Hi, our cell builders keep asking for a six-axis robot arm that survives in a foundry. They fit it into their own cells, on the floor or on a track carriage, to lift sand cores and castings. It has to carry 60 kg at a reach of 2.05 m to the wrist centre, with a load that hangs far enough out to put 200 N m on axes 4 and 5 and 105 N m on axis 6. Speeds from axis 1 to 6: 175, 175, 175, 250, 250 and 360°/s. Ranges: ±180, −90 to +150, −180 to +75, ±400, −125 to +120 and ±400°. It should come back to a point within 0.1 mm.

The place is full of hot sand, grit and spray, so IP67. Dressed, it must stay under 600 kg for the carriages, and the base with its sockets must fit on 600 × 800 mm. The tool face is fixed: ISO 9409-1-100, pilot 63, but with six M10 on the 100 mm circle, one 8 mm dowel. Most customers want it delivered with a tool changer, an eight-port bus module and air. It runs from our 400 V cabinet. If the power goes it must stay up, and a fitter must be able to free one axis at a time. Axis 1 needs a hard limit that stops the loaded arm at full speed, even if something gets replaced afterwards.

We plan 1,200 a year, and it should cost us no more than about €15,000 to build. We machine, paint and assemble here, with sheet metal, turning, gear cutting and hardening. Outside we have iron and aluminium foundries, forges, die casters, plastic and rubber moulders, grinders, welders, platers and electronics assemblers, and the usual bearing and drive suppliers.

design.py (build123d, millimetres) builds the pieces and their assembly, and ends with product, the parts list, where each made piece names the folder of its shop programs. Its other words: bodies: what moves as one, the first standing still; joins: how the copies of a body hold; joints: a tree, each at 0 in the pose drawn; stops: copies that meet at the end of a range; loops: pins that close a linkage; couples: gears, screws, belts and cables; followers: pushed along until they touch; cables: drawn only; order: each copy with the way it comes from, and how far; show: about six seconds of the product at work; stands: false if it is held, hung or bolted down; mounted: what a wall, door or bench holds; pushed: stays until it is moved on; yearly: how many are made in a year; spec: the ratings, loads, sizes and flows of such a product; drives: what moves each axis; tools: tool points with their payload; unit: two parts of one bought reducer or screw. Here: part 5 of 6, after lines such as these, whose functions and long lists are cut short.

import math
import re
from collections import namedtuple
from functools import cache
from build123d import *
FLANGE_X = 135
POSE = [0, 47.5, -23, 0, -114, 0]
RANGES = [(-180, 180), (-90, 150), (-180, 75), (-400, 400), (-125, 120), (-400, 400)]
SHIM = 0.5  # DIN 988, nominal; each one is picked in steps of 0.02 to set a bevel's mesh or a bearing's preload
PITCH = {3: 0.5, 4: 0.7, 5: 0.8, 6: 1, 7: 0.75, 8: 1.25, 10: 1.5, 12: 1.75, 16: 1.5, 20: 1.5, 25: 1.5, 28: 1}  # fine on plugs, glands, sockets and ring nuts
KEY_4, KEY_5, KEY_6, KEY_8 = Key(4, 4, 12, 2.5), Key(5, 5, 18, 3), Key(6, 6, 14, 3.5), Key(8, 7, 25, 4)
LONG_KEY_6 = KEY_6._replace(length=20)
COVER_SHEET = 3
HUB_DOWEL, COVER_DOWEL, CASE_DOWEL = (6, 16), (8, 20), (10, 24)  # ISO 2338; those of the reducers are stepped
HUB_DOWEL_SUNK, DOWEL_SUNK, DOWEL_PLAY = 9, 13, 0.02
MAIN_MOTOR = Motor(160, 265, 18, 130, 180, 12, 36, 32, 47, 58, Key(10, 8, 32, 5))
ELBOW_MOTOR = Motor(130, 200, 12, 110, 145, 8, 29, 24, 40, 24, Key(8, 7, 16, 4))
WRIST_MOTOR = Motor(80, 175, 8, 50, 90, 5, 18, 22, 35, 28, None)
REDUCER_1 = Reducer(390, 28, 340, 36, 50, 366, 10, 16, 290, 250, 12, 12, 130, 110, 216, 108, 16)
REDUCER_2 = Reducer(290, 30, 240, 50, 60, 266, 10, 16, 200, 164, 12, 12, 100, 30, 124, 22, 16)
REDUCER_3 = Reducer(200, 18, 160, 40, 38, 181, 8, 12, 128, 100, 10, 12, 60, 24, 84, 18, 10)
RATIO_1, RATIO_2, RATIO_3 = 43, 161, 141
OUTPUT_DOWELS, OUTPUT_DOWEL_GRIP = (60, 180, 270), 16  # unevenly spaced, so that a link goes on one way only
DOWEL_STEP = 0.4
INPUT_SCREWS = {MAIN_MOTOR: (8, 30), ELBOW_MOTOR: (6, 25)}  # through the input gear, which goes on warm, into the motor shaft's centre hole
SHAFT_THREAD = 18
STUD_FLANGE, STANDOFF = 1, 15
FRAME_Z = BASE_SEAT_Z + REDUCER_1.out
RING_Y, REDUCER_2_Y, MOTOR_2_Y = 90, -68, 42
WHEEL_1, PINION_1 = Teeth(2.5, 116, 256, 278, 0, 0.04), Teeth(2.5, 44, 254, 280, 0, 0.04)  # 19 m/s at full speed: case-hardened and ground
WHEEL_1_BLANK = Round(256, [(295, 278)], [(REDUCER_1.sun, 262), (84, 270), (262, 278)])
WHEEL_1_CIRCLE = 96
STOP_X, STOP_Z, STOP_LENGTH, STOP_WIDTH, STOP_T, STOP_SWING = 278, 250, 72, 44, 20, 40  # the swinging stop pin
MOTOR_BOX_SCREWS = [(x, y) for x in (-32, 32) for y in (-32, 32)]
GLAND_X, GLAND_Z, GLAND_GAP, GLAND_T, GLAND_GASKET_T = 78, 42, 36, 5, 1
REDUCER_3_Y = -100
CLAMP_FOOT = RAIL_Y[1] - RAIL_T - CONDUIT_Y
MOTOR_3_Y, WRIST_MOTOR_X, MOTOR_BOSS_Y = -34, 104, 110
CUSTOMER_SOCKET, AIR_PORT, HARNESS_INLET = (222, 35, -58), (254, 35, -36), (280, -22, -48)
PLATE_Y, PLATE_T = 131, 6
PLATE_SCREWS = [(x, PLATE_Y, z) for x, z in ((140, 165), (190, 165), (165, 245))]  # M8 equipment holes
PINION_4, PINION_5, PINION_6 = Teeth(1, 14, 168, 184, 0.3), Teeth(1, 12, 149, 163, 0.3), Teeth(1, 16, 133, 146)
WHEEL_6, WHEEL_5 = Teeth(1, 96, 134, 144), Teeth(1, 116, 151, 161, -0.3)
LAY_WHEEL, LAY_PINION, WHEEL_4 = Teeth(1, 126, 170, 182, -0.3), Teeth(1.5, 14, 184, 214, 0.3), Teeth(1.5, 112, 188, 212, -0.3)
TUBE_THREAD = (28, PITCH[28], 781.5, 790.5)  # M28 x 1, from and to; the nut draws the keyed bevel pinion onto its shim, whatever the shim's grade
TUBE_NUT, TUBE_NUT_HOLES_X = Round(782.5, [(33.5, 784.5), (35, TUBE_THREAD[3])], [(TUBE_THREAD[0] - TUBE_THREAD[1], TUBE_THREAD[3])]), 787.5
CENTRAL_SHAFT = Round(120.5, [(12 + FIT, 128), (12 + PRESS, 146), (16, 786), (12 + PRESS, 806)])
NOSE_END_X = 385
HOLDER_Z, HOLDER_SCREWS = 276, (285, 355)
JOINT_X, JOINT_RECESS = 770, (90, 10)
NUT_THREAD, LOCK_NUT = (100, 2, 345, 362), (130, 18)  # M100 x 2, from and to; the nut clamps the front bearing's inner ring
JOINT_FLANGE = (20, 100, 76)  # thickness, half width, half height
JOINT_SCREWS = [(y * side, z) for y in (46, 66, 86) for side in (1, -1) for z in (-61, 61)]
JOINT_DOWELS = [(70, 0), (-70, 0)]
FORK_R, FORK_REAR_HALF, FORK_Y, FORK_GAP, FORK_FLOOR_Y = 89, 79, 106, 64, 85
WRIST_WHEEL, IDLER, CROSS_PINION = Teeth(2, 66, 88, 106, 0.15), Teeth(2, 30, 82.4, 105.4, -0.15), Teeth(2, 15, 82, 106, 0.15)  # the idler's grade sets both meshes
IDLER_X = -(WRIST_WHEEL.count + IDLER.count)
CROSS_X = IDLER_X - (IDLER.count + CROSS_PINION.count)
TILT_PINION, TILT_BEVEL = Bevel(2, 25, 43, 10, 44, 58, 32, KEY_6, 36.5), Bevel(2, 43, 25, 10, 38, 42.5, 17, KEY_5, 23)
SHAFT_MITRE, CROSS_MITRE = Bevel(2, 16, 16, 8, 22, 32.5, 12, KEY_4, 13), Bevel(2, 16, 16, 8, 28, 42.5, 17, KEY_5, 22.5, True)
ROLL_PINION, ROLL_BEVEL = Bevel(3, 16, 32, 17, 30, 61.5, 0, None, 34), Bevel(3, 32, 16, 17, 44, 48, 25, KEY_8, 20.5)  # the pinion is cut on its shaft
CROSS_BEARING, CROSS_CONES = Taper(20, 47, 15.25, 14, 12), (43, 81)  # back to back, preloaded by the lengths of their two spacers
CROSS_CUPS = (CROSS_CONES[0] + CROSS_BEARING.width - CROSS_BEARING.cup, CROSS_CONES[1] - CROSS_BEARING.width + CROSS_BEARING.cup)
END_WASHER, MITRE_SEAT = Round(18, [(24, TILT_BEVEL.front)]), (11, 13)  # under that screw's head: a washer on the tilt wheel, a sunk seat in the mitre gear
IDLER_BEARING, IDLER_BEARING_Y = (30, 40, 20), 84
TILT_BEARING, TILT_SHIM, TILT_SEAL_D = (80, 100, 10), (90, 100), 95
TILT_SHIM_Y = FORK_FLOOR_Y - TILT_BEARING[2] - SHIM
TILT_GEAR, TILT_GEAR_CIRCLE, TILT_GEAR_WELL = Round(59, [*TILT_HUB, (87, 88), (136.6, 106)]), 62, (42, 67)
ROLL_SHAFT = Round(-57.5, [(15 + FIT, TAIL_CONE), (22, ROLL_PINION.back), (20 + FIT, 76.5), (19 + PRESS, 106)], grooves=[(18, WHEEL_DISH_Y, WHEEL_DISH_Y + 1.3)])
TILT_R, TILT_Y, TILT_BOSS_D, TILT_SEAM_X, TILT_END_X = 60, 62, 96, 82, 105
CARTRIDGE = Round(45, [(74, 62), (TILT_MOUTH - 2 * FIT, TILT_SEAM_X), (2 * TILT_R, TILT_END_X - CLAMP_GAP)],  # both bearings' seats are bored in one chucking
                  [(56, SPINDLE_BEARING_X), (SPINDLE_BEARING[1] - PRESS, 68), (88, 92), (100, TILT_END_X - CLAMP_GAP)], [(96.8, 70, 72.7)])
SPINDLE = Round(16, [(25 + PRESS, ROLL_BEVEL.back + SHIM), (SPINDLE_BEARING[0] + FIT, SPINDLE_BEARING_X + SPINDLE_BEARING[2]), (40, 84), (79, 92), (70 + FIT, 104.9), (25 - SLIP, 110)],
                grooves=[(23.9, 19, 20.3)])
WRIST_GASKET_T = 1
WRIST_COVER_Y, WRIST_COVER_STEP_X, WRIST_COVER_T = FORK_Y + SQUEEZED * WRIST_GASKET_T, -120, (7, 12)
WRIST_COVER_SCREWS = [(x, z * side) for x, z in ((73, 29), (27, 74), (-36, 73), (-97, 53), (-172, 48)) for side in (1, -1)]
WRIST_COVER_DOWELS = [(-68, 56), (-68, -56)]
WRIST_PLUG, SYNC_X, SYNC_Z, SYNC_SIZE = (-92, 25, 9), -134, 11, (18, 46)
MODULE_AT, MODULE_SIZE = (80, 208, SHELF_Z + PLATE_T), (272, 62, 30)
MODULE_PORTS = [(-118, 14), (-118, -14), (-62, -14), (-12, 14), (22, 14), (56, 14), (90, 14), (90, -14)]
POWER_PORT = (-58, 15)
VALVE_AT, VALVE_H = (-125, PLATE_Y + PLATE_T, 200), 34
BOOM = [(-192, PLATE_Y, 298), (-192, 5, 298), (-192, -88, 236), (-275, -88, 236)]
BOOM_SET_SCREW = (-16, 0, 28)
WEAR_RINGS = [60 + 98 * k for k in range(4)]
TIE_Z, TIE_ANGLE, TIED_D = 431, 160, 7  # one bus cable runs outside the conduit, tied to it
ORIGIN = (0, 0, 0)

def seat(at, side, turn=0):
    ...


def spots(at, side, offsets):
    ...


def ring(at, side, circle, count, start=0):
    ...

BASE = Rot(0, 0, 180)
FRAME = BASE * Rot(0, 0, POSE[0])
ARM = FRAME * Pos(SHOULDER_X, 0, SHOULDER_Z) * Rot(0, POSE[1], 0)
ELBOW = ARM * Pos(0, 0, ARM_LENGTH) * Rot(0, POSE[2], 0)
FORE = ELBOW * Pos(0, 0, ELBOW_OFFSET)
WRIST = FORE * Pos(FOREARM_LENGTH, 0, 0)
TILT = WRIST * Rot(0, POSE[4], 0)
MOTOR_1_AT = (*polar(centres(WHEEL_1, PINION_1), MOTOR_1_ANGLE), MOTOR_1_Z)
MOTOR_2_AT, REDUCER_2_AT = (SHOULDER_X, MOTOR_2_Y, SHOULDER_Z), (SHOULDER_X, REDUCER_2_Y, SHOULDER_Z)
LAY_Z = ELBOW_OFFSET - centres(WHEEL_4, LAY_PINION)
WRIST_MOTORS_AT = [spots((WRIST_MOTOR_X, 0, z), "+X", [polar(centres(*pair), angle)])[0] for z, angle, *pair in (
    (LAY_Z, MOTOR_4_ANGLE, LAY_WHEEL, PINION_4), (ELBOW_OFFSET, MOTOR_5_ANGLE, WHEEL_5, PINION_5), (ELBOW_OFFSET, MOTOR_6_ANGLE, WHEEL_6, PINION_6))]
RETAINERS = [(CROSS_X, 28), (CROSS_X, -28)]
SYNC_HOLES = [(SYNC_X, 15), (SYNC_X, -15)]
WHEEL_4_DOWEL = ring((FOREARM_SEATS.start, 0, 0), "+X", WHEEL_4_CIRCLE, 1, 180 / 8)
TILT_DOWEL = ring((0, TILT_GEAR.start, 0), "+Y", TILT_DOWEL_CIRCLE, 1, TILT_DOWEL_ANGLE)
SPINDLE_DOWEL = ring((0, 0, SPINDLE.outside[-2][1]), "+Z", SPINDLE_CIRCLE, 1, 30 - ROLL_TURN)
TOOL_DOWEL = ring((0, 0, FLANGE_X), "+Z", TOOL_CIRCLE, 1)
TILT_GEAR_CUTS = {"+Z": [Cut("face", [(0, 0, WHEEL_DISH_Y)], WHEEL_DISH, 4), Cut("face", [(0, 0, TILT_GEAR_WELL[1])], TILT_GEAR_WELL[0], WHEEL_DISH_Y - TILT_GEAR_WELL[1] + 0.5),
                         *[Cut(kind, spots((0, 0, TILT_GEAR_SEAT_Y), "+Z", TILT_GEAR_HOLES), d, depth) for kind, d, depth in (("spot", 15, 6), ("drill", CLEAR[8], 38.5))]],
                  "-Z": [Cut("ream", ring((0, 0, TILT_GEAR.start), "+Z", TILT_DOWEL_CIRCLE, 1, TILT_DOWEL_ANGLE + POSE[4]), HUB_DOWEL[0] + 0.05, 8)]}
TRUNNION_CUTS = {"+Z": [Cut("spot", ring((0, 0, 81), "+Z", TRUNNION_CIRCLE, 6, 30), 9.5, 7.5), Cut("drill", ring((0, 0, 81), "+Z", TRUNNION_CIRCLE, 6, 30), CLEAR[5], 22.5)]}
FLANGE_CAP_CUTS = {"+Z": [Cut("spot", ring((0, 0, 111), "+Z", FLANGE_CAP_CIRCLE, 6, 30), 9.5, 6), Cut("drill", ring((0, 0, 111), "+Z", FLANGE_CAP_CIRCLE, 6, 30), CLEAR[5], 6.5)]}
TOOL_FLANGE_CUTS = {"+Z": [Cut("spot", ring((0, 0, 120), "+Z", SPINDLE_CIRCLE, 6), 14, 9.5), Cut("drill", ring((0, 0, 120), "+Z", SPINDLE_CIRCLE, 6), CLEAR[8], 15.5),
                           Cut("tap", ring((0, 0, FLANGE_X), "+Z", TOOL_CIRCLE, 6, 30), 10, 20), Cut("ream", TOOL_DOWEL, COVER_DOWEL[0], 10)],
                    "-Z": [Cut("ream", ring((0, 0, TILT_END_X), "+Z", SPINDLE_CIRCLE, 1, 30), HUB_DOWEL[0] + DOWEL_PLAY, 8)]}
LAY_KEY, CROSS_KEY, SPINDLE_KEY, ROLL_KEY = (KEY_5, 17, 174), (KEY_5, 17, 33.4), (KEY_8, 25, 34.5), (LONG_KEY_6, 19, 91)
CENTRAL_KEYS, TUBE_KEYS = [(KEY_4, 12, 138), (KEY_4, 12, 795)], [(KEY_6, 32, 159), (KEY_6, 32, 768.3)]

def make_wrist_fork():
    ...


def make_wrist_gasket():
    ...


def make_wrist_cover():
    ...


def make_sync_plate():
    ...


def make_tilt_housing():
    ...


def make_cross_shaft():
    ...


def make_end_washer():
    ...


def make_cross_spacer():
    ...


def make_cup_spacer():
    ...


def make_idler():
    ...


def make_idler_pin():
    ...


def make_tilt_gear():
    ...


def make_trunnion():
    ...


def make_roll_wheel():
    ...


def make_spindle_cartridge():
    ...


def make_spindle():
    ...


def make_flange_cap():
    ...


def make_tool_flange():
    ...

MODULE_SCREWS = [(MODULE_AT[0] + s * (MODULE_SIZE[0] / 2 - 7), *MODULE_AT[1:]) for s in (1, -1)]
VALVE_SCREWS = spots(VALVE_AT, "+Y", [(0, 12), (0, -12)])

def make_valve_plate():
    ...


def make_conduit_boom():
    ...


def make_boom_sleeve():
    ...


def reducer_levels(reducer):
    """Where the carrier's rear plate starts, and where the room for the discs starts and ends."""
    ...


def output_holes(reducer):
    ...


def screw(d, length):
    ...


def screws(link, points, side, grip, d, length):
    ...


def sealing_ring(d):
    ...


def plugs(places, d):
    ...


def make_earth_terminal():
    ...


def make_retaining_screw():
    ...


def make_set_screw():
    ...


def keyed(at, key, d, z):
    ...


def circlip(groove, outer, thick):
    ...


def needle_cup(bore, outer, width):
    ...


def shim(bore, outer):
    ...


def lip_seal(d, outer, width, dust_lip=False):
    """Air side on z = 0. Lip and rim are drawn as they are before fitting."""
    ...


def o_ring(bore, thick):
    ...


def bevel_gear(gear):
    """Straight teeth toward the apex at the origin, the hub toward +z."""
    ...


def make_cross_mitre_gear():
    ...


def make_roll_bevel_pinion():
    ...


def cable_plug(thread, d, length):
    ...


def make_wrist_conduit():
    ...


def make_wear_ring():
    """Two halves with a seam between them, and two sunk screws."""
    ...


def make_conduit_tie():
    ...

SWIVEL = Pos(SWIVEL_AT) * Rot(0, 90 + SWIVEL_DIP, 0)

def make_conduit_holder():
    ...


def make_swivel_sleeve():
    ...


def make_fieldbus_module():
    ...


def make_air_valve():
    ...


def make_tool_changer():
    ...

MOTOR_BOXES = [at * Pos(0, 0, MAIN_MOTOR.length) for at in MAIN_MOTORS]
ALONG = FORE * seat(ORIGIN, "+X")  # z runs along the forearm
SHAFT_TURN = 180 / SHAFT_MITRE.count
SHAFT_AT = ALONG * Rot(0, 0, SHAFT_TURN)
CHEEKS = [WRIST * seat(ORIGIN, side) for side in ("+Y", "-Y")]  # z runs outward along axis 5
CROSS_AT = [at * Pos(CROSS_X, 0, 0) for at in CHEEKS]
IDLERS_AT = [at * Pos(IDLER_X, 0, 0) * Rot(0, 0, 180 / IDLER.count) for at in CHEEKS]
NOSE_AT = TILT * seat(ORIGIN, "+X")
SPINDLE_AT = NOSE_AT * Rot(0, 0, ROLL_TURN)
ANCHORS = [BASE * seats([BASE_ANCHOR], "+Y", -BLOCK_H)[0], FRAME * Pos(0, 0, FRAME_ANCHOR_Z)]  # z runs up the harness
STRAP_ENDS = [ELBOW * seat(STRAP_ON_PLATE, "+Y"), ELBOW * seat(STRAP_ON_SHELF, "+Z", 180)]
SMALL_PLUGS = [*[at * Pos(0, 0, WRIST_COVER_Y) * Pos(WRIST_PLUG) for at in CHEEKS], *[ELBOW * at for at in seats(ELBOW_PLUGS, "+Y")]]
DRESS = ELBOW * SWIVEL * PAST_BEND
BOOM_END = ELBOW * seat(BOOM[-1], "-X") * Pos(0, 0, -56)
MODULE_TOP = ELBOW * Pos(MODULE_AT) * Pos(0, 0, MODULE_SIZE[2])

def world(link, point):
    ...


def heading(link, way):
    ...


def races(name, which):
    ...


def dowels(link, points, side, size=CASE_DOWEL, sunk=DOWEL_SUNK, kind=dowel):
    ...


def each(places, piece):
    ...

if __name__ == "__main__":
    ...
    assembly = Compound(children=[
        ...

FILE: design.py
        WRIST * seat((CROSS_X, 0, 0), "-X", -SHAFT_TURN) * bevel_gear(SHAFT_MITRE),  # Shaft mitre gear-1
        SHAFT_AT * Pos(0, 0, CENTRAL_SHAFT.outside[-2][1]) * shim(12, 18),  # Mitre shim-1

        WRIST * make_wrist_fork(),  # Wrist fork-1
        *screws(FORE, spots((JOINT_X, 0, 0), "+X", JOINT_SCREWS), "-X", JOINT_FLANGE[0], 8, 35),  # Wrist screw
        *dowels(FORE, spots((JOINT_X, 0, 0), "+X", JOINT_DOWELS), "+X"),  # Wrist dowel
        ALONG * Pos(0, 0, JOINT_X + 1.2) * o_ring(100, 3),  # Wrist O-ring-1
        *each(CROSS_AT, make_cross_shaft()),  # Cross shaft
        *each(CROSS_AT, make_cross_spacer()),  # Cross spacer
        *each(CROSS_AT, make_cup_spacer()),  # Cup spacer
        *[at * Pos(0, 0, CROSS_CONES[0] - SHIM) * shim(17, 24) for at in CROSS_AT],  # Cross shim
        *[keyed(at, *CROSS_KEY) for at in CROSS_AT],  # Key 5x5
        *races("Cross shaft", "inner"),  # Cross shaft bearing inner ring
        *races("Cross shaft", "outer"),  # Cross shaft bearing outer ring
        *[at * Pos(x, z, CROSS_CUPS[1]) * make_retaining_screw() for at in CHEEKS for x, z in RETAINERS],  # Retaining screw
        CROSS_AT[0] * bevel_gear(TILT_BEVEL),  # Tilt bevel wheel-1
        CROSS_AT[1] * make_cross_mitre_gear(),  # Cross mitre gear-1
        CROSS_AT[0] * make_end_washer(),  # End washer-1
        *[at * seat((0, 0, y), "-Z") * screw(6, 20) for at, y in zip(CROSS_AT, (END_WASHER.start, MITRE_SEAT[1]))],  # Cross shaft screw
        *each(IDLERS_AT, make_idler()),  # Idler
        *[at * Pos(0, 0, IDLER_BEARING_Y) * needle_cup(*IDLER_BEARING) for at in IDLERS_AT],  # Idler needle bearing
        *each(IDLERS_AT, make_idler_pin()),  # Idler pin
        *races("Tilt", "inner"),  # Tilt bearing inner ring
        *races("Tilt", "outer"),  # Tilt bearing outer ring
        *[at * Pos(0, 0, TILT_SHIM_Y) * shim(TILT_SHIM[0], TILT_SHIM[1] - 0.2) for at in CHEEKS],  # Tilt shim
        *[at * seat((0, 0, FORK_GAP + 0.5), "+Z") * lip_seal(80, 95, 8, True) for at in CHEEKS],  # Tilt seal
        TILT * make_tilt_housing(),  # Tilt housing-1
        CHEEKS[0] * make_tilt_gear(),  # Tilt gear-1
        *dowels(FORE, WHEEL_4_DOWEL, "-X", HUB_DOWEL, HUB_DOWEL_SUNK),  # Hub dowel
        *dowels(TILT, TILT_DOWEL, "+Y", HUB_DOWEL, HUB_DOWEL_SUNK),  # Hub dowel
        *dowels(SPINDLE_AT, SPINDLE_DOWEL, "+Z", HUB_DOWEL, HUB_DOWEL_SUNK),  # Hub dowel
        *screws(CHEEKS[0], TILT_GEAR_CUTS["+Z"][-1].at, "+Z", 0, 8, 50),  # Tilt gear screw
        TILT * seat(ORIGIN, "-Y") * make_trunnion(),  # Trunnion-1
        *screws(TILT * seat(ORIGIN, "-Y"), TRUNNION_CUTS["+Z"][0].at, "+Z", 0, 5, 30),  # Trunnion screw
        CHEEKS[1] * make_roll_wheel(),  # Roll wheel-1
        CHEEKS[1] * Pos(0, 0, ROLL_SHAFT.grooves[0][1] + 0.05) * circlip(18, 24, 1.2),  # Roll circlip-1
        keyed(CHEEKS[1], *ROLL_KEY),  # Long key 6x6-1
        *races("Roll shaft", "inner"),  # Roll shaft bearing inner ring
        *races("Roll shaft", "outer"),  # Roll shaft bearing outer ring
        *races("Roll tail", "inner"),  # Roll tail bearing inner ring
        *races("Roll tail", "outer"),  # Roll tail bearing outer ring
        CHEEKS[1] * Pos(0, 0, -TILT_GEAR.start) * shim(25, 35),  # Preload shim-1
        CHEEKS[1] * make_roll_bevel_pinion(),  # Roll bevel pinion-1
        CHEEKS[1] * Pos(0, 0, ROLL_PINION.back) * shim(20, 28),  # Roll shim-1
        SPINDLE_AT * Pos(0, 0, ROLL_BEVEL.back) * shim(25, 35),  # Spindle shim-1
        SPINDLE_AT * bevel_gear(ROLL_BEVEL),  # Roll bevel wheel-1
        SPINDLE_AT * Pos(0, 0, SPINDLE.grooves[0][1] + 0.05) * circlip(23.9, 31.5, 1.2),  # Spindle circlip-1
        SPINDLE_AT * make_spindle(),  # Spindle-1
        keyed(SPINDLE_AT, *SPINDLE_KEY),  # Key 8x7-1
        *races("Spindle", "inner"),  # Spindle bearing inner ring
        *races("Spindle", "outer"),  # Spindle bearing outer ring
        *races("Flange", "inner"),  # Flange bearing inner ring
        *races("Flange", "outer"),  # Flange bearing outer ring
        NOSE_AT * make_spindle_cartridge(),  # Spindle cartridge-1
        NOSE_AT * Pos(0, 0, sum(CARTRIDGE.grooves[0][1:]) / 2) * o_ring(96, 2),  # Cartridge O-ring-1
        NOSE_AT * make_flange_cap(),  # Flange cap-1
        *screws(NOSE_AT, FLANGE_CAP_CUTS["+Z"][0].at, "+Z", 0, 5, 40),  # Flange cap screw
        TILT * seat((116, 0, 0), "-X") * lip_seal(80, 95, 8, True),  # Flange seal-1
        NOSE_AT * make_tool_flange(),  # Tool flange-1
        *screws(NOSE_AT, TOOL_FLANGE_CUTS["+Z"][0].at, "+Z", 0, 8, 25),  # Flange screw
        *each([at * Pos(0, 0, (FORK_Y + WRIST_COVER_Y - WRIST_GASKET_T) / 2) for at in CHEEKS], make_wrist_gasket()),  # Wrist gasket
        *each([at * Pos(0, 0, WRIST_COVER_Y) for at in CHEEKS], make_wrist_cover()),  # Wrist cover
        *[d for at in CHEEKS for d in dowels(at, spots((0, 0, FORK_Y), "+Z", WRIST_COVER_DOWELS), "+Z", COVER_DOWEL)],  # Cover dowel
        *[s for at in CHEEKS for s in screws(at, WRIST_COVER_SCREWS, "+Z", WRIST_COVER_Y + 5, 5, 16)],  # Wrist cover screw
        *each(SMALL_PLUGS, sealing_ring(10)),  # Small sealing ring
        *plugs(SMALL_PLUGS, 10),  # Small oil plug
        CHEEKS[0] * Pos(SYNC_X, 0, WRIST_COVER_Y + SYNC_Z) * make_sync_plate(),  # Sync plate-1
        *screws(CHEEKS[0], SYNC_HOLES, "+Z", WRIST_COVER_Y + SYNC_Z + COVER_SHEET, 4, 8),  # Sync plate screw

        NOSE_AT * Pos(0, 0, FLANGE_X) * make_tool_changer(),  # Tool changer-1
        *dowels(NOSE_AT, TOOL_DOWEL, "+Z", COVER_DOWEL, 9),  # Changer dowel
        *screws(NOSE_AT, TOOL_FLANGE_CUTS["+Z"][2].at, "+Z", 15, 10, 30),  # Changer screw
        ELBOW * make_valve_plate(),  # Valve plate-1
        *screws(ELBOW, PLATE_SCREWS + BOOM[:1], "+Y", PLATE_T, 8, 20),  # Plate screw

        ELBOW * Pos(MODULE_AT) * make_fieldbus_module(),  # Fieldbus module-1
        *screws(ELBOW, MODULE_SCREWS, "+Z", 6, 6, 12),  # Module screw
        *[MODULE_TOP * Pos(x, y) * cable_plug(12, 18, 58) for x, y in MODULE_PORTS],  # Bus plug
        MODULE_TOP * Pos(POWER_PORT) * cable_plug(22, 30, 86),  # Supply plug-1
        ELBOW * seat(CUSTOMER_SOCKET, "+Y") * cable_plug(20, 30, 150),  # Customer plug-1
        ELBOW * seat(AIR_PORT, "+Y") * cable_plug(16, 22, 130),  # Air coupling-1
        ELBOW * seat(VALVE_AT, "+Y") * make_air_valve(),  # Air valve-1
        *screws(ELBOW, VALVE_SCREWS, "+Y", VALVE_H, 6, 40),  # Valve screw
        *each(STRAP_ENDS, make_earth_terminal()),  # Earth terminal
        *[at * Pos(0, 0, 1) * screw(6, 10) for at in STRAP_ENDS],  # Earth screw
        ELBOW * make_conduit_boom(),  # Conduit boom-1
        BOOM_END * make_boom_sleeve(),  # Boom sleeve-1
        BOOM_END * seat(BOOM_SET_SCREW, "-X") * make_set_screw(),  # Set screw-1
        ELBOW * make_conduit_holder(),  # Conduit holder-1
        *screws(ELBOW, [(x, 0, HOLDER_Z) for x in HOLDER_SCREWS], "+Z", 8, 8, 20),  # Holder screw
        ELBOW * SWIVEL * make_swivel_sleeve(),  # Swivel sleeve-1
        ELBOW * SWIVEL * make_wrist_conduit(),  # Wrist conduit-1
        *[DRESS * Pos(0, 0, z) * make_wear_ring() for z in WEAR_RINGS],  # Wear ring
        DRESS * seat((0, 0, TIE_Z), "+Z", TIE_ANGLE - 90) * make_conduit_tie(),  # Conduit tie-1
    ])


# ======== The product ========
def copies(text):
    """'Base, Screw-1..6, Key-2' as a list of copies."""
    names = []
    for item in " ".join(text.split()).split(", "):
        name, first, last = re.fullmatch(r"(.+?)(?:-(\d+)(?:\.\.(\d+))?)?", item).groups()
        names += [f"{name}-{k}" for k in range(int(first or 1), int(last or first or 1) + 1)]
    return names


def made(names, material, finish, **words):
    return {name: {"folder": name.lower().replace(" ", "_"), "material": material, "finish": finish, **words} for name in names.split(", ")}


def bought(name, material, finish, grams, *threads, **words):
    return {"bought": name, "material": material, "finish": finish, "grams": grams, **({"threads": list(threads)} if threads else {}), **words}


def thread(d, start, end, at=ORIGIN, male=False, pitch=None):
    return {"male": male, "d": d, "pitch": pitch or PITCH[d], "from": [*at[:2], start], "to": [*at[:2], end]}


def motor_unit(prefix, motor, name, finish, grams, case_threads=()):
    threads = {"case": case_threads, "rotor": [thread(INPUT_SCREWS[motor][0], -motor.reach, SHAFT_THREAD - motor.reach)] if motor.key else []}
    looks = [("aluminium", finish), ("electrical steel and copper", "copper"), ("steel", STEEL), ("steel", DARK), ("steel", DARK), ("rubber FKM", "black rubber"), ("bearing steel", STEEL)]
    return {f"{prefix} {part}": bought(name, *look, mass, *threads.get(part, ())) for part, look, mass in zip(MOTOR_PARTS, looks, grams)}


def reducer_unit(number, reducer, name, grams, input_threads=()):
    threads = {"carrier": [thread(reducer.out_screw, reducer.out, reducer_levels(reducer)[2] + 3, p) for p in output_holes(reducer)], "input gear": input_threads}
    looks = {"case": ("hardened steel", ORANGE), "seal": ("rubber FKM", "black rubber")}
    return {f"Reducer {number} {part}": bought(name, *looks.get(part, ("hardened steel", STEEL)), mass, *threads.get(part, ())) for part, mass in zip(REDUCER_PARTS, grams)}


def motor_parts(prefix, k, rotor=False):
    return ", ".join([f"{prefix} {part}-{k}" for part in MOTOR_PARTS[:-1] if rotor or part != "rotor"] + [f"{prefix} bearing-{2 * k - 1}..{2 * k}"])


def reducer_parts(number, parts):
    return ", ".join(f"Reducer {number} {part}" for part in parts.split(", "))


def bearing(name, k=1):
    return f"{name} bearing inner ring-{k}, {name} bearing outer ring-{k}"


ORANGE, YELLOW, PURPLE, STEEL, DARK = "#e8601c paint", "#e6c21a paint", "#4a2c55 plastic", "bright steel", "blackened steel"
MOTOR_PARTS = ["case", "stator", "rotor", "brake", "resolver", "seal", "bearing"]
REDUCER_PARTS = ["case", "main bearing", "seal", "carrier", "disc", "crank", "input gear"]
GEARBOX = "case, main bearing-1..2, seal, carrier, disc-1..2, crank-1..3"  # the input gear comes loose with it
# All screws are grade 12.9; they and the tube's nut go in with thread locker
# The nose and the small covers that have no O-ring or gasket go onto their machined faces with flange sealant
PAINTED_SCREWS = {"Bottom plate": "6x12", "Connector plate": "6x12", "Button guard": "6x25", "Board cover": "6x12", "Frame cover": "6x12", "Main motor": "12x35", "Motor lid": "5x16",
                  "Gland plate": "5x16", "Reducer 2 case": "10x50", "Hub cover": "6x12", "Reducer 3 case": "8x35", "Rear cover": "6x30", "Ear": "6x20", "Nose": "12x45",
                  "Seal cap": "6x25", "Wrist": "8x35", "Flange cap": "5x40", "Wrist cover": "5x16", "Sync plate": "4x8", "Damper": "6x20", "Shear": "6x70", "Frame bracket": "6x60"}
PLAIN_SCREWS = {"Board": "3x8", "Earth": "6x10", "Base bracket": "6x16", "Power socket": "4x12", "Axis 1 wheel": "6x20", "Reducer 1 case": "10x45", "Reducer 1 output": "12x40", "Motor box": "5x16",
                "Axis 2 input": "8x30", "Reducer 2 output": "12x45", "Harness clip": "6x12", "Edge guard": "5x10", "Pad cover": "5x10", "Rail": "8x16", "Clamp": "6x10",
                "Axis 3 input": "6x25", "Reducer 3 output": "10x40", "Elbow motor": "8x25", "Wrist motor": "5x16", "Plug block": "6x40", "Axis 4 wheel": "6x20",
                "Cross shaft": "6x20", "Tilt gear": "8x50", "Trunnion": "5x30", "Flange": "8x25", "Changer": "10x30", "Plate": "8x20", "Module": "6x12", "Valve": "6x40", "Holder": "8x20"}
BEARING_NAMES = {"Forearm front": ("crossed roller bearing 100 x 150 x 20, split outer ring, 50.9 kN", 618, 832),
                 "Forearm rear": ("deep groove ball bearing 16016, 80 x 125 x 14, 35.1 kN", 290, 310), "Drive tube": ("deep groove ball bearing 6907-2RS, 35 x 55 x 10", 35, 40),
                 "Central shaft": ("deep groove ball bearing 6001, 12 x 28 x 8", 9, 12), "Pinion": ("deep groove ball bearing 6000 C3, 10 x 26 x 8", 8, 11),
                 "Layshaft": ("cylindrical roller bearing NJ 202 E, 15 x 35 x 11, 12.5 kN", 18, 30), "Spindle": ("cylindrical roller bearing NU 1007, 35 x 62 x 14, 35.8 kN", 48, 112),
                 "Tilt": ("angular contact ball bearing 71816, 80 x 100 x 10, 19.5 kN", 72, 78),
                 "Cross shaft": ("taper roller bearing 30204, 20 x 47 x 15.25, 28 kN", 80, 40), "Flange": ("crossed roller bearing 70 x 100 x 13, 19.4 kN", 170, 180),
                 "Roll shaft": ("taper roller bearing 32004, 20 x 42 x 15, 27 kN", 62, 36), "Roll tail": ("taper roller bearing 30202, 15 x 35 x 11.75, 14 kN", 32, 22)}
SHAFT_SEAL_SIZES = {"Sleeve": ("80 x 100 x 10, type A", 45), "Tube": ("35 x 55 x 8, type A", 16), "Shaft": ("16 x 22 x 4, type A", 1.3),
                    # Those that face the foundry have a dust lip, with grease between the lips
                    "Forearm": ("110 x 130 x 12, type AS", 72), "Tilt": ("80 x 95 x 8, type AS", 27), "Flange": ("80 x 95 x 8, type AS", 27)}
SHIMS = {"Tube": ("32 x 45", 3), "Mitre": ("12 x 18", 0.6), "Cross": ("17 x 24", 0.9), "Roll": ("20 x 28", 1.2), "Preload": ("25 x 35", 1.8), "Spindle": ("25 x 35", 1.8)}
DOWELS = {"Nose": CASE_DOWEL, "Wrist": CASE_DOWEL, "Hub": HUB_DOWEL, "Cover": COVER_DOWEL, "Changer": COVER_DOWEL}
HARD_DOWELS = {"Output dowel": ((REDUCER_2.dowel, 2 * OUTPUT_DOWEL_GRIP), 50), "Elbow dowel": ((REDUCER_3.dowel, 2 * OUTPUT_DOWEL_GRIP), 20), "Case dowel": (CASE_DOWEL, 14)}
O_RINGS = {"Sleeve": "110x3", "Drain": "10x2", "Axis 1": "340x3", "Axis 2": "240x3", "Axis 3": "160x2", "Main motor": "130x2", "Elbow motor": "110x2",
           "Wrist motor": "50x2", "Nose": "150x2", "Wrist": "100x3", "Cartridge": "96x2"}
BEVELS = {"Tilt bevel pinion": (TILT_PINION, 141), "Tilt bevel wheel": (TILT_BEVEL, 521), "Shaft mitre gear": (SHAFT_MITRE, 56),
          "Cross mitre gear": (CROSS_MITRE, 106), "Roll bevel wheel": (ROLL_BEVEL, 855)}
PIECES = {
    **made("Base, Frame, Lower arm, Forearm, Tilt housing", "ductile iron", ORANGE),
    **made("Arm housing, Rear cover, Nose, Wrist fork, Wrist cover, Motor box", "aluminium A356", ORANGE),
    **made("Bottom plate, Connector plate, Button guard, Board cover, Harness ring, Frame cap, Root cover, Elbow cover, Motor lid, Gland plate", "mild steel S235", ORANGE),
    **made("Stop pin, Stop lug", "structural steel S355", ORANGE),
    **made("Crush tube", "mild steel S235", ORANGE),
    **made("Stop peg", "alloy steel 42CrMo4", "zinc steel"),
    **made("Conduit rail, Valve plate", "mild steel S235", YELLOW),
    **made("Edge guard, Pad cover", "mild steel S235", "black paint"),
    **made("Sync plate, Base bracket, Frame bracket", "mild steel S235", "zinc steel"),
    **made("Axis 4 pinion, Axis 5 pinion, Axis 6 pinion, Layshaft, Layshaft wheel, Axis 4 wheel, Axis 5 wheel, Axis 6 wheel, Cross shaft, Idler, Tilt gear, Roll wheel, "
           "Axis 1 wheel, Axis 1 pinion, Idler pin", "case-hardening steel 16MnCr5", STEEL),
    **made("Drive tube", "alloy steel 42CrMo4", STEEL, threads=[thread(TUBE_THREAD[0], *TUBE_THREAD[2:], male=True)]),
    **made("Tube nut", "alloy steel 42CrMo4", STEEL, threads=[thread(TUBE_THREAD[0], TUBE_NUT.start, TUBE_THREAD[3])]),
    **made("Spindle, Trunnion, Cross spacer, Cup spacer, End washer", "alloy steel 42CrMo4", STEEL),
    **made("Central shaft", "hardened shaft steel", STEEL),
    **made("Tool flange", "alloy steel 42CrMo4", "nickel"),
    **made("Seal cap, Flange cap, Spindle cartridge", "steel C45", ORANGE),
    **made("Seal sleeve", "stainless steel 420", "stainless steel"),
    **made("Cable sleeve", "steel C45", STEEL),
    **made("Damper, Stop buffer", "rubber NBR", "white plastic"),
    **made("Wrist gasket, Gland gasket, Harness block", "rubber NBR", "black rubber"),
    **made("Bottom gasket, Panel gasket, Hatch gasket, Lid gasket, Cover gasket, Ear gasket", "foam", "black rubber"),  # closed-cell EPDM
    **made("Conduit boom, Boom sleeve", "stainless steel 304", "stainless steel"),
    **made("Measurement board, Brake board", "FR4", "green plastic"),
    **motor_unit("Main motor", MAIN_MOTOR, "AC servo motor 160 square, 24 N m, 4700 rpm, 400 V, oil-tight, with resolver and 24 V brake", ORANGE, (6000, 7000, 4300, 2000, 200, 12, 250),
                 [thread(5, MAIN_MOTOR.length, MAIN_MOTOR.length - 12, p) for p in MOTOR_BOX_SCREWS]),
    **motor_unit("Elbow motor", ELBOW_MOTOR, "AC servo motor 130 square, 11 N m, 4200 rpm, 400 V, oil-tight, with resolver and 24 V brake", "black paint", (3400, 3700, 2300, 1200, 150, 10, 120)),
    **motor_unit("Wrist motor", WRIST_MOTOR, "AC servo motor 80 square, 3.2 N m, 3500 rpm, 400 V, oil-tight, with resolver and 24 V brake", "black paint", (1150, 1300, 950, 380, 60, 7, 80)),
    **reducer_unit(1, REDUCER_1, f"hollow cycloidal reducer 390, {RATIO_1} to 1, 1960 N m", (12500, 800, 90, 17000, 4900, 1000, 1500),
                   [thread(6, FRAME_Z - WHEEL_1_BLANK.inside[0][1], FRAME_Z - WHEEL_1_BLANK.inside[0][1] + 14, p) for p in ring(ORIGIN, "+Z", WHEEL_1_CIRCLE, 6)]),
    **reducer_unit(2, REDUCER_2, f"cycloidal reducer 290, {RATIO_2} to 1, 3130 N m", (9800, 550, 60, 11000, 5500, 950, 380)),
    **reducer_unit(3, REDUCER_3, f"cycloidal reducer 200, {RATIO_3} to 1, 1225 N m", (3050, 380, 40, 4000, 1280, 360, 155)),
    **{f"{name} screw": {"bought": f"ISO4762 M{size}", "finish": ORANGE} for name, size in PAINTED_SCREWS.items()},
    **{f"{name} screw": {"bought": f"ISO4762 M{size}"} for name, size in PLAIN_SCREWS.items()},
    **{f"{name} bearing {which} ring": bought(title, "bearing steel", STEEL, grams)
       for name, (title, *masses) in BEARING_NAMES.items() for which, grams in zip(("inner", "outer"), masses)},
    **{name: bought(f"straight bevel gear, module {gear.module}, {gear.count} teeth, bore {gear.bore} ground to H5, case-hardened and lapped", "hardened steel", STEEL, grams)
       for name, (gear, grams) in BEVELS.items()},
    "Roll bevel pinion": bought(f"straight bevel gear, module {ROLL_PINION.module}, {ROLL_PINION.count} teeth, cut on its shaft, case-hardened and lapped", "hardened steel", STEEL, 589),
    "Tilt shim": bought(f"bearing shim ring {TILT_SHIM[0]} x {TILT_SHIM[1]} x {SHIM}, graded", "spring steel", STEEL, 5.7),
    **{f"{name} seal": bought(f"rotary shaft seal {size}, fkm", "rubber FKM", "black rubber", grams) for name, (size, grams) in SHAFT_SEAL_SIZES.items()},
    **{f"{name} {key.width}x{key.height}": bought(f"parallel key DIN6885 A {key.width} x {key.height} x {key.length}, steel C45", "steel", STEEL, grams)
       for name, key, grams in (("Key", KEY_4, 1.4), ("Key", KEY_5, 3.3), ("Key", KEY_6, 3.6), ("Key", KEY_8, 10), ("Long key", LONG_KEY_6, 5.3))},
    **{f"{name} shim": bought(f"shim ring DIN 988 {size} x {SHIM}, graded", "spring steel", STEEL, grams) for name, (size, grams) in SHIMS.items()},
    **{f"{name} dowel": {"bought": f"ISO2338 {d}x{length}"} for name, (d, length) in DOWELS.items()},
    **{name: bought(f"hardened stepped dowel pin {d} x {length}, head {d - DOWEL_STEP:g}", "hardened steel", STEEL, grams) for name, ((d, length), grams) in HARD_DOWELS.items()},
    "Pinion pin": bought("slotted spring pin ISO 8752 4 x 20, heavy duty, 11.24 kN", "spring steel", DARK, 1.2),
    "Shaft needle bearing": bought("drawn cup needle bearing HK1616, 16 x 22 x 16", "bearing steel", STEEL, 16),
    "Idler needle bearing": bought("needle bearing with machined ring NK 30/20, 30 x 40 x 20, 25.1 kN", "bearing steel", STEEL, 61),
    "Forearm lock nut": bought("bearing lock nut KM20, M100x2, 130 x 18, self-locking", "steel", DARK, 700, thread(NUT_THREAD[0], 0, LOCK_NUT[1], pitch=NUT_THREAD[1])),
    "Tube circlip": bought("shaft circlip DIN 471 35 x 1.5, groove 33 x 1.6", "spring steel", DARK, 4, flexible=True),
    "Wheel circlip": bought("shaft circlip DIN 471 32 x 1.5, groove 30.3 x 1.6", "spring steel", DARK, 3.5, flexible=True),
    "Roll circlip": bought("shaft circlip DIN 471 19 x 1.2, groove 18 x 1.3", "spring steel", DARK, 1.2),
    "Spindle circlip": bought("shaft circlip DIN 471 25 x 1.2, groove 23.9 x 1.3", "spring steel", DARK, 1.8, flexible=True),
    **{f"{name} O-ring": {"bought": f"ORING {size}"} for name, size in O_RINGS.items()},
    "Stop pivot": bought("shoulder screw 16 x 25, M12, ISO 7379, 12.9", "steel", DARK, 88, thread(12, 0, -18, male=True)),
    "Pivot washer": {"bought": "ISO7089 M16"},
    "Retaining screw": bought("flanged button screw M5 x 10, ISO 7380-2", "steel", DARK, 4, thread(5, 0, -10, male=True)),
    "Oil plug": bought("screw plug DIN908 M16x1.5, steel, hexagon socket 8", "steel", ORANGE, 25, thread(16, 0, -12, male=True)),
    "Magnetic plug": bought("magnetic screw plug M16x1.5, steel, hexagon 17", "steel", ORANGE, 55, thread(16, 0, -12, male=True)),
    "Sealing ring": bought("flat sealing ring DIN 7603 16 x 20 x 1.5, copper, for M16", "copper, annealed", "copper", 1.4),
    "Small sealing ring": bought("flat sealing ring DIN 7603 10 x 14 x 1, copper, for M10", "copper, annealed", "copper", 0.6),
    "Bracket sealing ring": bought("flat sealing ring DIN 7603 6 x 10 x 1, copper, for M6", "copper, annealed", "copper", 0.4),
    "Relief valve": bought("pressure relief valve M16x1.5, opens at 0.3 bar", "brass", "nickel", 45, thread(16, 0, -12, male=True)),
    "Earth terminal": bought("insulated earth lug for M6, crimped on 4 mm2", "copper, tinned", "tin", 2),
    "Small oil plug": bought("screw plug M10, steel, hexagon socket 5", "steel", ORANGE, 8, thread(10, 0, -7.5, male=True)),
    "Set screw": {"bought": "ISO4026 M6x8"},
    "Weld stud": bought("weld stud ISO 13918 PT M3 x 6", "mild steel S235", "copper", 0.4, thread(3, 6, STUD_FLANGE, male=True)),
    "Standoff": bought("hexagon spacer M3 x 15, 5.5 across, threaded through", "brass", "nickel", 2.5, thread(3, 0, STANDOFF)),
    "Power socket nut": {"bought": "ISO4032 M4"},
    "Cover spacer": bought("spacer sleeve 10 x 6.4 x 4", "stainless steel 304", "stainless steel", 1.5),
    "Rubber washer": bought("sealing washer 18 x 6 x 5", "rubber EPDM", "black rubber", 1.3),
    "V-ring": bought("V-ring axial lip seal VL-400, for shafts of 385 to 410, fitted width 8", "rubber NBR", "black rubber", 60),
    "Hose clip": bought("worm drive hose clip DIN 3017, 25 to 40, band 12", "stainless steel 304", "stainless steel", 22),
    "Harness tie": bought("ball-lock steel cable tie, a band clip 12 x 0.3 x 300", "stainless steel 304", "stainless steel", 9),
    "Harness clip": bought("rubber-lined P-clip DIN 3016, 35, band 15", "stainless steel 304", "black rubber", 24),
    "Battery": bought("lithium battery pack 3.6 V 2.4 Ah, primary, fused, in its holder", "plastic", "black plastic", 30),
    "Brake release button": bought("sealed push button 7 mm, 24 V 3 A", "plastic", "black plastic", 6, thread(7, -COVER_SHEET, 4, male=True)),
    "Power socket": bought("heavy duty panel socket size 16 B, IP67, modular: 6 poles 690 V 40 A, 16 poles 500 V 16 A, earth", "aluminium", "aluminium", 290),
    "Signal socket": bought("round panel socket M25, 17 poles, 160 V 7 A", "zinc", "nickel", 110, thread(25, 0, -22, male=True)),
    "Air bulkhead": bought("air bulkhead fitting M16x1.5, for hose 8", "brass", "nickel", 60, thread(16, 0, -22, male=True)),
    **{name: bought(f"panel nut M{d}x{PITCH[d]}", "brass", "nickel", grams, thread(d, 0, 3 * PITCH[d]))
       for name, d, grams in (("Signal socket nut", 25, 11), ("Bulkhead nut", 16, 6), ("Button nut", 7, 1))},
    "Plug block": bought("keyed plug block for four motors and resolvers, 21 poles at 7.5 for 630 V 20 A", "plastic", "black plastic", 150),
    "Power gland": bought("brass cable gland M20x1.5 for cable 13", "brass", ORANGE, 45, thread(20, 0, -GLAND_T, male=True)),
    "Signal gland": bought("brass cable gland M16x1.5 for cable 10", "brass", ORANGE, 32, thread(16, 0, -GLAND_T, male=True)),
    **{name: bought(f"split sealing grommet {sizes}", "rubber EPDM", "black rubber", 20) for name, sizes in (
        ("Grommet", "with hose neck, for hole 50, sheet 3, cables 14, 11, 8, 8"), ("Wall grommet", "with hose neck, for hole 40, wall 12, cables 14, 11, 8, 8"),
        ("Motor cable grommet", "for hole 50, sheet 3, cables 13, 13, 10, 10"))},
    "Arm conduit": bought("corrugated conduit NW 36, the run along the lower arm", "PA12", PURPLE, 75),
    "Wrist conduit": bought("corrugated conduit NW 36, the run along the forearm", "PA12", PURPLE, 140),
    "Conduit clamp": bought("conduit clamp NW 36 with latch and two steel inserts M6", "PA6", "black plastic", 70,
                            *[{"male": False, "d": 6, "pitch": 1, "from": [x, CLAMP_FOOT, 0], "to": [x, CLAMP_FOOT - 7, 0]} for x in (-9, 9)]),
    "Wear ring": bought("conduit protector NW 36, two halves that clip together, locked by two screws", "PA6", "#4c5a6e plastic", 90),
    "Conduit tie": bought("cable tie, a band clip 4.8 x 200", "PA6", "white plastic", 1.3),
    "Conduit holder": bought("conduit holder NW 36: stand, and ball swivel in two halves that clip together", "aluminium", "#7d848f paint", 1600),
    "Swivel sleeve": bought("conduit holder NW 36: stand, and ball swivel in two halves that clip together", "PA6", "#a3182c plastic", 170),
    "Fieldbus module": bought("fieldbus module IP67, 24 V, eight M12 ports", "zinc", "aluminium", 900,
                              *[thread(12, MODULE_SIZE[2], MODULE_SIZE[2] - 9, p, pitch=1) for p in MODULE_PORTS], thread(22, MODULE_SIZE[2], MODULE_SIZE[2] - 9, POWER_PORT, pitch=1.5)),
    "Bus plug": bought("cable plug M12x1, 5 poles", "plastic", "dark grey plastic", 22, thread(12, 0, -8, male=True, pitch=1)),
    "Supply plug": bought("cable plug M22x1.5, 5 poles, 24 V 9 A", "plastic", "black plastic", 70, thread(22, 0, -8, male=True, pitch=1.5)),
    "Customer plug": bought("round socket M20x1.5 with its plug, 17 poles", "zinc", "dark grey plastic", 180, thread(20, 0, -8, male=True)),
    "Air coupling": bought("air coupling M16x1.5, 24 degree cone", "brass", "nickel", 150, thread(16, 0, -8, male=True)),
    "Air valve": bought("air shut-off valve G1/4 with coupling and tee", "aluminium", "aluminium", 380),
    "Tool changer": bought("tool changer, robot side, ISO 9409-1-100, with media module", "aluminium", "aluminium", 3800)}

BODIES = {
    "base": "Base",
    "frame": f"""Frame, {reducer_parts(1, "case, main bearing-1..2, seal, case screw-1..16")}, {reducer_parts(2, "case, main bearing-1..2, seal, case screw-1..16")}, Case dowel-1..2,
        {motor_parts("Main motor", 1)}, {motor_parts("Main motor", 2)}, Main motor screw-1..8, Sleeve seal, V-ring, Stop pivot, Pivot washer, Stop peg-1..2, Stop buffer-1..2, Oil plug-1..5, Sealing ring-1..5,
        Magnetic plug-1..2, Sealing ring-10..11, Axis 1 O-ring, Axis 2 O-ring, Main motor O-ring-1..2, Motor cable grommet, Wall grommet-1, Hose clip-1, Lid gasket-1..2,
        Harness ring, Frame cap, Frame cover screw-1..7, Motor box-1..2, Motor box screw-1..8, Motor lid-1..2, Motor lid screw-1..14, Gland gasket-1..2, Gland plate-1..2,
        Gland plate screw-1..4, Power gland-1..2, Signal gland-1..2, Frame bracket, Frame bracket screw-1..2, Bracket sealing ring-1..2, Harness block-2, Harness tie-2""",
    "stop pin": "Stop pin",
    "axis 1 wheel": "Axis 1 wheel, Axis 1 wheel screw-1..6, Reducer 1 input gear",
    "rotor 1": "Main motor rotor-1, Axis 1 pinion",
    "rotor 2": "Main motor rotor-2, Reducer 2 input gear, Axis 2 input screw",
    "lower arm": f"""Lower arm, {reducer_parts(2, "carrier, disc-1..2, crank-1..3, output screw-1..12")}, {reducer_parts(3, "carrier, disc-1..2, crank-1..3, output screw-1..12")},
        Output dowel-4..6, Elbow dowel-1..3, Root cover, Elbow cover, Hub cover screw-1..12, Grommet-1..2, Hose clip-3..4, Harness clip-1, Harness clip screw-1, Damper-1..4,
        Damper screw-1..4, Edge guard, Edge guard screw-1..2, Pad cover, Pad cover screw-1..2, Conduit rail, Rail screw-1..2, Conduit clamp-1..2, Clamp screw-1..4, Arm conduit""",
    "arm housing": f"""Arm housing, {reducer_parts(3, "case, main bearing-1..2, seal, case screw-1..12")}, Case dowel-3, Oil plug-6..8, Sealing ring-6..8, {motor_parts("Elbow motor", 1)},
        Small oil plug-3..4, Small sealing ring-3..4, Axis 3 O-ring, Elbow motor O-ring, Wrist motor O-ring-1..3, Nose O-ring, Wall grommet-2, Hose clip-2, Harness clip-2, Harness clip screw-2,
        {", ".join(motor_parts("Wrist motor", k) for k in (1, 2, 3))}, Elbow motor screw-1..4, Wrist motor screw-1..12, Plug block, Plug block screw-1..2, Cover gasket, Ear gasket,
        Cover spacer-1..6, Rubber washer, Rear cover, Rear cover screw-1..6, Ear screw,
        Layshaft bearing outer ring-1..2, Pinion bearing outer ring, Central shaft bearing outer ring, Nose, Nose screw-1..6, Nose dowel-1..2, Seal cap, Seal cap screw-1..6, Forearm seal,
        Forearm front bearing outer ring, Forearm rear bearing outer ring, Valve plate, Plate screw-1..4, Fieldbus module, Module screw-1..2, Bus plug-1..8, Supply plug, Customer plug,
        Air coupling, Air valve, Valve screw-1..2, Conduit boom, Boom sleeve, Set screw, Conduit holder, Holder screw-1..2, Swivel sleeve, Wrist conduit, Wear ring-1..4,
        Conduit tie, Earth terminal-2..3, Earth screw-2..3""",
    "rotor 3": "Elbow motor rotor, Reducer 3 input gear, Axis 3 input screw",
    "rotor 4": "Wrist motor rotor-1, Axis 4 pinion, Pinion pin-1, Pinion bearing inner ring",
    "rotor 5": "Wrist motor rotor-2, Axis 5 pinion, Pinion pin-2",
    "rotor 6": "Wrist motor rotor-3, Axis 6 pinion, Pinion pin-3",
    "layshaft": "Layshaft, Layshaft wheel, Key 5x5-1, Layshaft bearing inner ring-1..2",
    "axis 5 wheel": "Axis 5 wheel",
    "axis 6 wheel": "Axis 6 wheel",
    "forearm": """Forearm, Seal sleeve, Forearm front bearing inner ring, Forearm rear bearing inner ring, Forearm lock nut, Axis 4 wheel, Hub dowel-1, Axis 4 wheel screw-1..8,
        Drive tube bearing outer ring-1..2, Tube seal-1..2, Wrist fork, Wrist screw-1..12, Wrist dowel-1..2, Wrist O-ring, Cross shaft bearing outer ring-1..4, Cup spacer-1..2,
        Retaining screw-1..4, Idler pin-1..2, Tilt bearing outer ring-1..2, Tilt shim-1..2, Tilt seal-1..2, Wrist cover-1..2, Cover dowel-1..4, Wrist gasket-1..2, Wrist cover screw-1..20,
        Small oil plug-1..2, Small sealing ring-1..2, Sync plate, Sync plate screw-1..2""",
    "drive tube": """Drive tube, Drive tube bearing inner ring-1..2, Tube circlip-1..2, Wheel circlip, Key 6x6-1..2, Shaft needle bearing-1..2, Shaft seal-1..2, Tube shim,
        Tilt bevel pinion, Tube nut""",
    "central shaft": "Central shaft, Central shaft bearing inner ring, Key 4x4-1..2, Mitre shim, Shaft mitre gear",
    "tilt cross shaft": "Cross shaft-1, Cross spacer-1, Key 5x5-2, Cross shaft bearing inner ring-1..2, Cross shim-1, Tilt bevel wheel, End washer, Cross shaft screw-1",
    "roll cross shaft": "Cross shaft-2, Cross spacer-2, Key 5x5-3, Cross shaft bearing inner ring-3..4, Cross shim-2, Cross mitre gear, Cross shaft screw-2",
    "tilt idler": "Idler-1, Idler needle bearing-1",
    "roll idler": "Idler-2, Idler needle bearing-2",
    "roll wheel": "Roll wheel",
    "tilt housing": """Tilt housing, Tilt gear, Hub dowel-2, Tilt gear screw-1..7, Trunnion, Trunnion screw-1..6, Tilt bearing inner ring-1..2, Flange bearing outer ring,
        Roll shaft bearing outer ring, Roll tail bearing outer ring, Preload shim, Spindle cartridge, Cartridge O-ring, Spindle bearing outer ring, Flange cap, Flange cap screw-1..6, Flange seal""",
    "roll shaft": "Roll bevel pinion, Long key 6x6, Roll circlip, Roll shaft bearing inner ring, Roll tail bearing inner ring, Roll shim",
    "flange": """Spindle, Key 8x7, Spindle shim, Roll bevel wheel, Spindle circlip, Spindle bearing inner ring, Flange bearing inner ring, Tool flange, Hub dowel-3, Flange screw-1..6,
        Tool changer, Changer dowel, Changer screw-1..6"""}

PRESSED = {  # what is pressed into or onto each copy
    "Base": "Output dowel-1..3", "Frame": "Sleeve seal, Stop peg-1..2, Wall grommet-1, Case dowel-1..2", "Stop peg-1": "Stop buffer-1", "Stop peg-2": "Stop buffer-2",
    "Stop lug": "Crush tube-1..2", "Reducer 1 case": "V-ring", "Base bracket": "Harness block-1", "Frame bracket": "Harness block-2",
    "Lower arm": "Output dowel-4..6, Elbow dowel-1..3", "Harness ring": "Motor cable grommet", "Root cover": "Grommet-1", "Elbow cover": "Grommet-2",
    # What sits on or in a motor's shaft goes on hot or in cold, so that no force goes through the motor
    "Main motor rotor-1": "Axis 1 pinion", "Main motor rotor-2": "Reducer 2 input gear", "Elbow motor rotor": "Reducer 3 input gear",
    **{f"Wrist motor rotor-{k}": f"Axis {3 + k} pinion, Pinion pin-{k}" for k in (1, 2, 3)}, **{f"Axis {3 + k} pinion": f"Pinion pin-{k}" for k in (1, 2, 3)},
    "Arm housing": "Wall grommet-2, Nose dowel-1..2, Case dowel-3, Layshaft bearing outer ring-1, Central shaft bearing outer ring",
    "Nose": "Layshaft bearing outer ring-2, Pinion bearing outer ring, Forearm rear bearing outer ring", "Seal cap": "Forearm seal", "Layshaft": "Layshaft wheel, Layshaft bearing inner ring-1..2",
    "Forearm": "Seal sleeve, Forearm front bearing inner ring, Drive tube bearing outer ring-2, Tube seal-1..2, Wrist dowel-1..2, Hub dowel-1",
    "Drive tube": "Drive tube bearing inner ring-1..2, Shaft needle bearing-1..2, Shaft seal-1..2, Tilt bevel pinion",
    "Central shaft": "Central shaft bearing inner ring, Shaft mitre gear",
    "Wrist fork": "Idler pin-1..2, Cover dowel-1..4, Tilt seal-1..2, Tilt bearing outer ring-1..2, Cross shaft bearing outer ring-1..4",
    "Cross shaft-1": "Cross shaft bearing inner ring-1..2, Tilt bevel wheel", "Cross shaft-2": "Cross shaft bearing inner ring-3..4, Cross mitre gear",
    "Idler-1": "Idler needle bearing-1", "Idler-2": "Idler needle bearing-2", "Tilt housing": "Hub dowel-2", "Tilt gear": "Tilt bearing inner ring-1", "Trunnion": "Tilt bearing inner ring-2",
    "Roll bevel pinion": "Roll shaft bearing inner ring, Roll tail bearing inner ring", "Spindle": "Roll bevel wheel, Spindle bearing inner ring, Flange bearing inner ring, Hub dowel-3",
    "Spindle cartridge": "Spindle bearing outer ring", "Flange cap": "Flange seal", "Tool changer": "Changer dowel"}
WELDED = {"Board cover": "Weld stud-1..10"}  # from below, so that the cover has no hole inside its gasket
GLUED = {"Arm housing": "Ear gasket"}  # a self-adhesive strip
CLAMPED = {"Arm conduit": "Conduit clamp-1..2", "Wrist conduit": "Wear ring-1..4, Swivel sleeve, Conduit tie", "Harness block-1": "Harness tie-1", "Harness block-2": "Harness tie-2",
           **{neck: f"Hose clip-{k}" for k, neck in enumerate(copies("Wall grommet-1..2, Grommet-1..2"), 1)}}
SNAPPED = {"Drive tube": "Tube circlip-1..2, Wheel circlip", "Roll bevel pinion": "Roll circlip", "Spindle": "Spindle circlip"}
JOINS = {"press": PRESSED, "weld": WELDED, "glue": GLUED, "clamp": CLAMPED, "snap": SNAPPED}


def hinge(moves, on, link, at, side, **words):
    return {"name": moves, "type": "hinge", "on": on, "moves": moves, "at": world(link, at), "axis": heading(link, side), **words}


def axis(number, *place):
    still = {f"axis {k}": 0 for k in range(1, 7) if k != number and number > 3}
    return hinge(*place, name=f"axis {number}", range=[end - POSE[number - 1] for end in RANGES[number - 1]], **({"after": still} if still else {}))


JOINTS = [
    axis(1, "frame", "base", FRAME, (0, 0, FRAME_Z), "+Z"), axis(2, "lower arm", "frame", ARM, (0, REDUCER_2_Y, 0), "+Y"),
    axis(3, "arm housing", "lower arm", ELBOW, (0, REDUCER_3_Y, 0), "+Y"), axis(4, "forearm", "arm housing", FORE, (NOSE_END_X, 0, 0), "+X"),
    axis(5, "tilt housing", "forearm", WRIST, ORIGIN, "+Y"), axis(6, "flange", "tilt housing", TILT, (TILT_END_X, 0, 0), "+X"),
    hinge("stop pin", "frame", FRAME, (STOP_X, 0, STOP_Z), "+X", range=[-STOP_SWING, STOP_SWING], holds_by="load"),  # it hangs by its weight until the base's lug swings it
    hinge("axis 1 wheel", "frame", FRAME, (0, 0, WHEEL_1.start), "+Z"), hinge("rotor 1", "frame", FRAME, MOTOR_1_AT, "+Z"),
    hinge("rotor 2", "frame", FRAME, MOTOR_2_AT, "+Y"), hinge("rotor 3", "arm housing", ELBOW, (0, MOTOR_3_Y, 0), "+Y"),
    *[hinge(f"rotor {4 + k}", "arm housing", ELBOW, at, "+X") for k, at in enumerate(WRIST_MOTORS_AT)],
    hinge("layshaft", "arm housing", ELBOW, (LAY_WHEEL.start, 0, LAY_Z), "+X"),
    hinge("axis 5 wheel", "arm housing", FORE, (WHEEL_5.start, 0, 0), "+X"), hinge("axis 6 wheel", "arm housing", FORE, (WHEEL_6.start, 0, 0), "+X"),
    *[hinge(name, "forearm", FORE, (JOINT_X - 30, 0, 0), "+X") for name in ("drive tube", "central shaft")],
    *[hinge(f"{train} {name}", "forearm", WRIST, (x, s * FORK_FLOOR_Y, 0), "+Y") for train, s in (("tilt", 1), ("roll", -1)) for name, x in (("cross shaft", CROSS_X), ("idler", IDLER_X))],
    hinge("roll wheel", "forearm", WRIST, (0, -WRIST_WHEEL.start, 0), "+Y"), hinge("roll shaft", "tilt housing", WRIST, (0, -TILT_Y, 0), "+Y")]
GEARING = [  # follower, driver, ratio, and the two copies that mesh
    ("axis 1 wheel", "axis 1", -RATIO_1, "Reducer 1 input gear, Reducer 1 crank"), ("rotor 1", "axis 1 wheel", -WHEEL_1.count / PINION_1.count, "Axis 1 pinion, Axis 1 wheel"),
    ("rotor 2", "axis 2", RATIO_2, "Reducer 2 input gear, Reducer 2 crank"), ("rotor 3", "axis 3", -RATIO_3, "Reducer 3 input gear, Reducer 3 crank"),
    ("layshaft", "axis 4", -WHEEL_4.count / LAY_PINION.count, "Layshaft, Axis 4 wheel"), ("rotor 4", "layshaft", -LAY_WHEEL.count / PINION_4.count, "Axis 4 pinion, Layshaft wheel"),
    ("tilt idler", "axis 5", -WRIST_WHEEL.count / IDLER.count, "Idler-1, Tilt gear"), ("tilt cross shaft", "tilt idler", -IDLER.count / CROSS_PINION.count, "Cross shaft-1, Idler-1"),
    ("drive tube", "tilt cross shaft", TILT_BEVEL.count / TILT_PINION.count, "Tilt bevel pinion, Tilt bevel wheel"),
    ("rotor 5", "axis 5 wheel", -WHEEL_5.count / PINION_5.count, "Axis 5 pinion, Axis 5 wheel"),
    ("roll shaft", "axis 6", ROLL_BEVEL.count / ROLL_PINION.count, "Roll bevel pinion, Roll bevel wheel"),
    ("roll idler", "roll wheel", -WRIST_WHEEL.count / IDLER.count, "Idler-2, Roll wheel"), ("roll cross shaft", "roll idler", -IDLER.count / CROSS_PINION.count, "Cross shaft-2, Idler-2"),
    ("central shaft", "roll cross shaft", -CROSS_MITRE.count / SHAFT_MITRE.count, "Shaft mitre gear, Cross mitre gear"),
    ("rotor 6", "axis 6 wheel", -WHEEL_6.count / PINION_6.count, "Axis 6 pinion, Axis 6 wheel")]
KEYED = [
    (["roll shaft", "roll wheel"], CHEEKS[1], ROLL_KEY), (["central shaft", "axis 6 wheel"], SHAFT_AT, CENTRAL_KEYS[0]), (["drive tube", "axis 5 wheel"], ALONG, TUBE_KEYS[0])]
DRIVES = [("Main motor", 1, 1960, 4900), ("Main motor", 2, 3130, 7800), ("Elbow motor", 1, 1225, 3060),
          ("Wrist motor", 1, 210, 500), ("Wrist motor", 2, 210, 480), ("Wrist motor", 3, 115, 250)]  # rated and peak N m at the joint; the controller limits the wrist's peaks


def put(text, link=None, side=None, travel=80, **words):
    step = {"put": [text] if text[0] == "@" else copies(text), **words}
    return {**step, "from": heading(link, side), "travel": travel} if side else step


def group(name, *steps):
    return {"group": name, "steps": list(steps)}


def from_the_side(name, places, out):
    """Screws round the forearm come in sideways, then along it."""
    return [put(f"{name}-{k}", path=[heading(FORE, (out, 0, 0)), heading(FORE, tuple(Vector(0, y, z).normalized() * 250))]) for k, (y, z) in enumerate(places, 1)]


def motor_box_steps(k):
    at = MOTOR_BOXES[k - 1]
    return [put(f"Main motor screw-{4 * k - 3}..{4 * k}", at, "+Z", 300), put(f"Motor box-{k}", at, "+Z"), put(f"Motor box screw-{4 * k - 3}..{4 * k}", at, "+Z", 110),
            put(f"Gland gasket-{k}", at, "+X", 30), put(f"Gland plate-{k}", at, "+X", 30), put(f"Gland plate screw-{2 * k - 1}..{2 * k}, Power gland-{k}, Signal gland-{k}", at, "+X", 30),
            put(f"Lid gasket-{k}", at, "+Z"), put(f"Motor lid-{k}", at, "+Z"), put(f"Motor lid screw-{7 * k - 6}..{7 * k}", at, "+Z")]


def plug_steps(link, side, numbers, kind="", travel=80):
    return [put(f"{kind} {name}-{numbers}".strip().capitalize(), link, side, travel) for name in ("sealing ring", "oil plug")]


def anchor_group(link, k, side):
    return group(f"{link.lower()} anchor", put(f"{link} bracket"), put(f"Harness block-{k}", ANCHORS[k - 1], side), put(f"Harness tie-{k}", ANCHORS[k - 1], side))

def cheek_steps(k, *gear):
    at = CHEEKS[k - 1]
    return [group(f"cross shaft {k}", put(f"Cross shaft-{k}"), put(bearing("Cross shaft", 2 * k), at, "-Z"), put(f"Cross spacer-{k}, Cup spacer-{k}", at, "-Z"),
                  put(bearing("Cross shaft", 2 * k - 1), at, "-Z"), put(f"Cross shim-{k}", at, "-Z"), put(f"Key 5x5-{k + 1}", at, "+X", 30), *gear),
            put(f"@cross shaft {k}", at, "+Z", 120), put(f"Retaining screw-{2 * k - 1}..{2 * k}, Idler pin-{k}, Cover dowel-{2 * k - 1}..{2 * k}", at, "+Z"),
            group(f"idler {k}", put(f"Idler-{k}"), put(f"Idler needle bearing-{k}", at, "+Z")), put(f"@idler {k}", at, "+Z"),
            put(f"Wrist gasket-{k}", at, "+Z"), put(f"Wrist cover-{k}", at, "+Z"), put(f"Wrist cover screw-{10 * k - 9}..{10 * k}", at, "+Z"), *plug_steps(at, "+Z", k, "small")]


ORDER = [
    put("Base"), put("Cable sleeve, Output dowel-1..3, Drain O-ring", BASE, "+Z"), put("Sleeve O-ring", BASE, "+Z", 180), *plug_steps(BASE, "+X", 9),
    group("stop lug", put("Stop lug"), put("Crush tube-1", BASE, "+Y"), put("Crush tube-2", BASE, "-Y")), put("@stop lug", BASE, "+Z"), put("Shear screw", BASE, "+Z"),
    group("turret", put("Frame"), put("Sleeve seal, Axis 1 O-ring, Case dowel-1", FRAME, "-Z", 120), *plug_steps(FRAME, "-Z", 5),
          group("reducer 1", put(reducer_parts(1, GEARBOX + ", input gear")), put("Axis 1 wheel", FRAME, "+Z"), put("Axis 1 wheel screw-1..6", FRAME, "+Z")),
          put("@reducer 1", FRAME, "-Z", 120), put("Reducer 1 case screw-1..16, V-ring", FRAME, "-Z")),
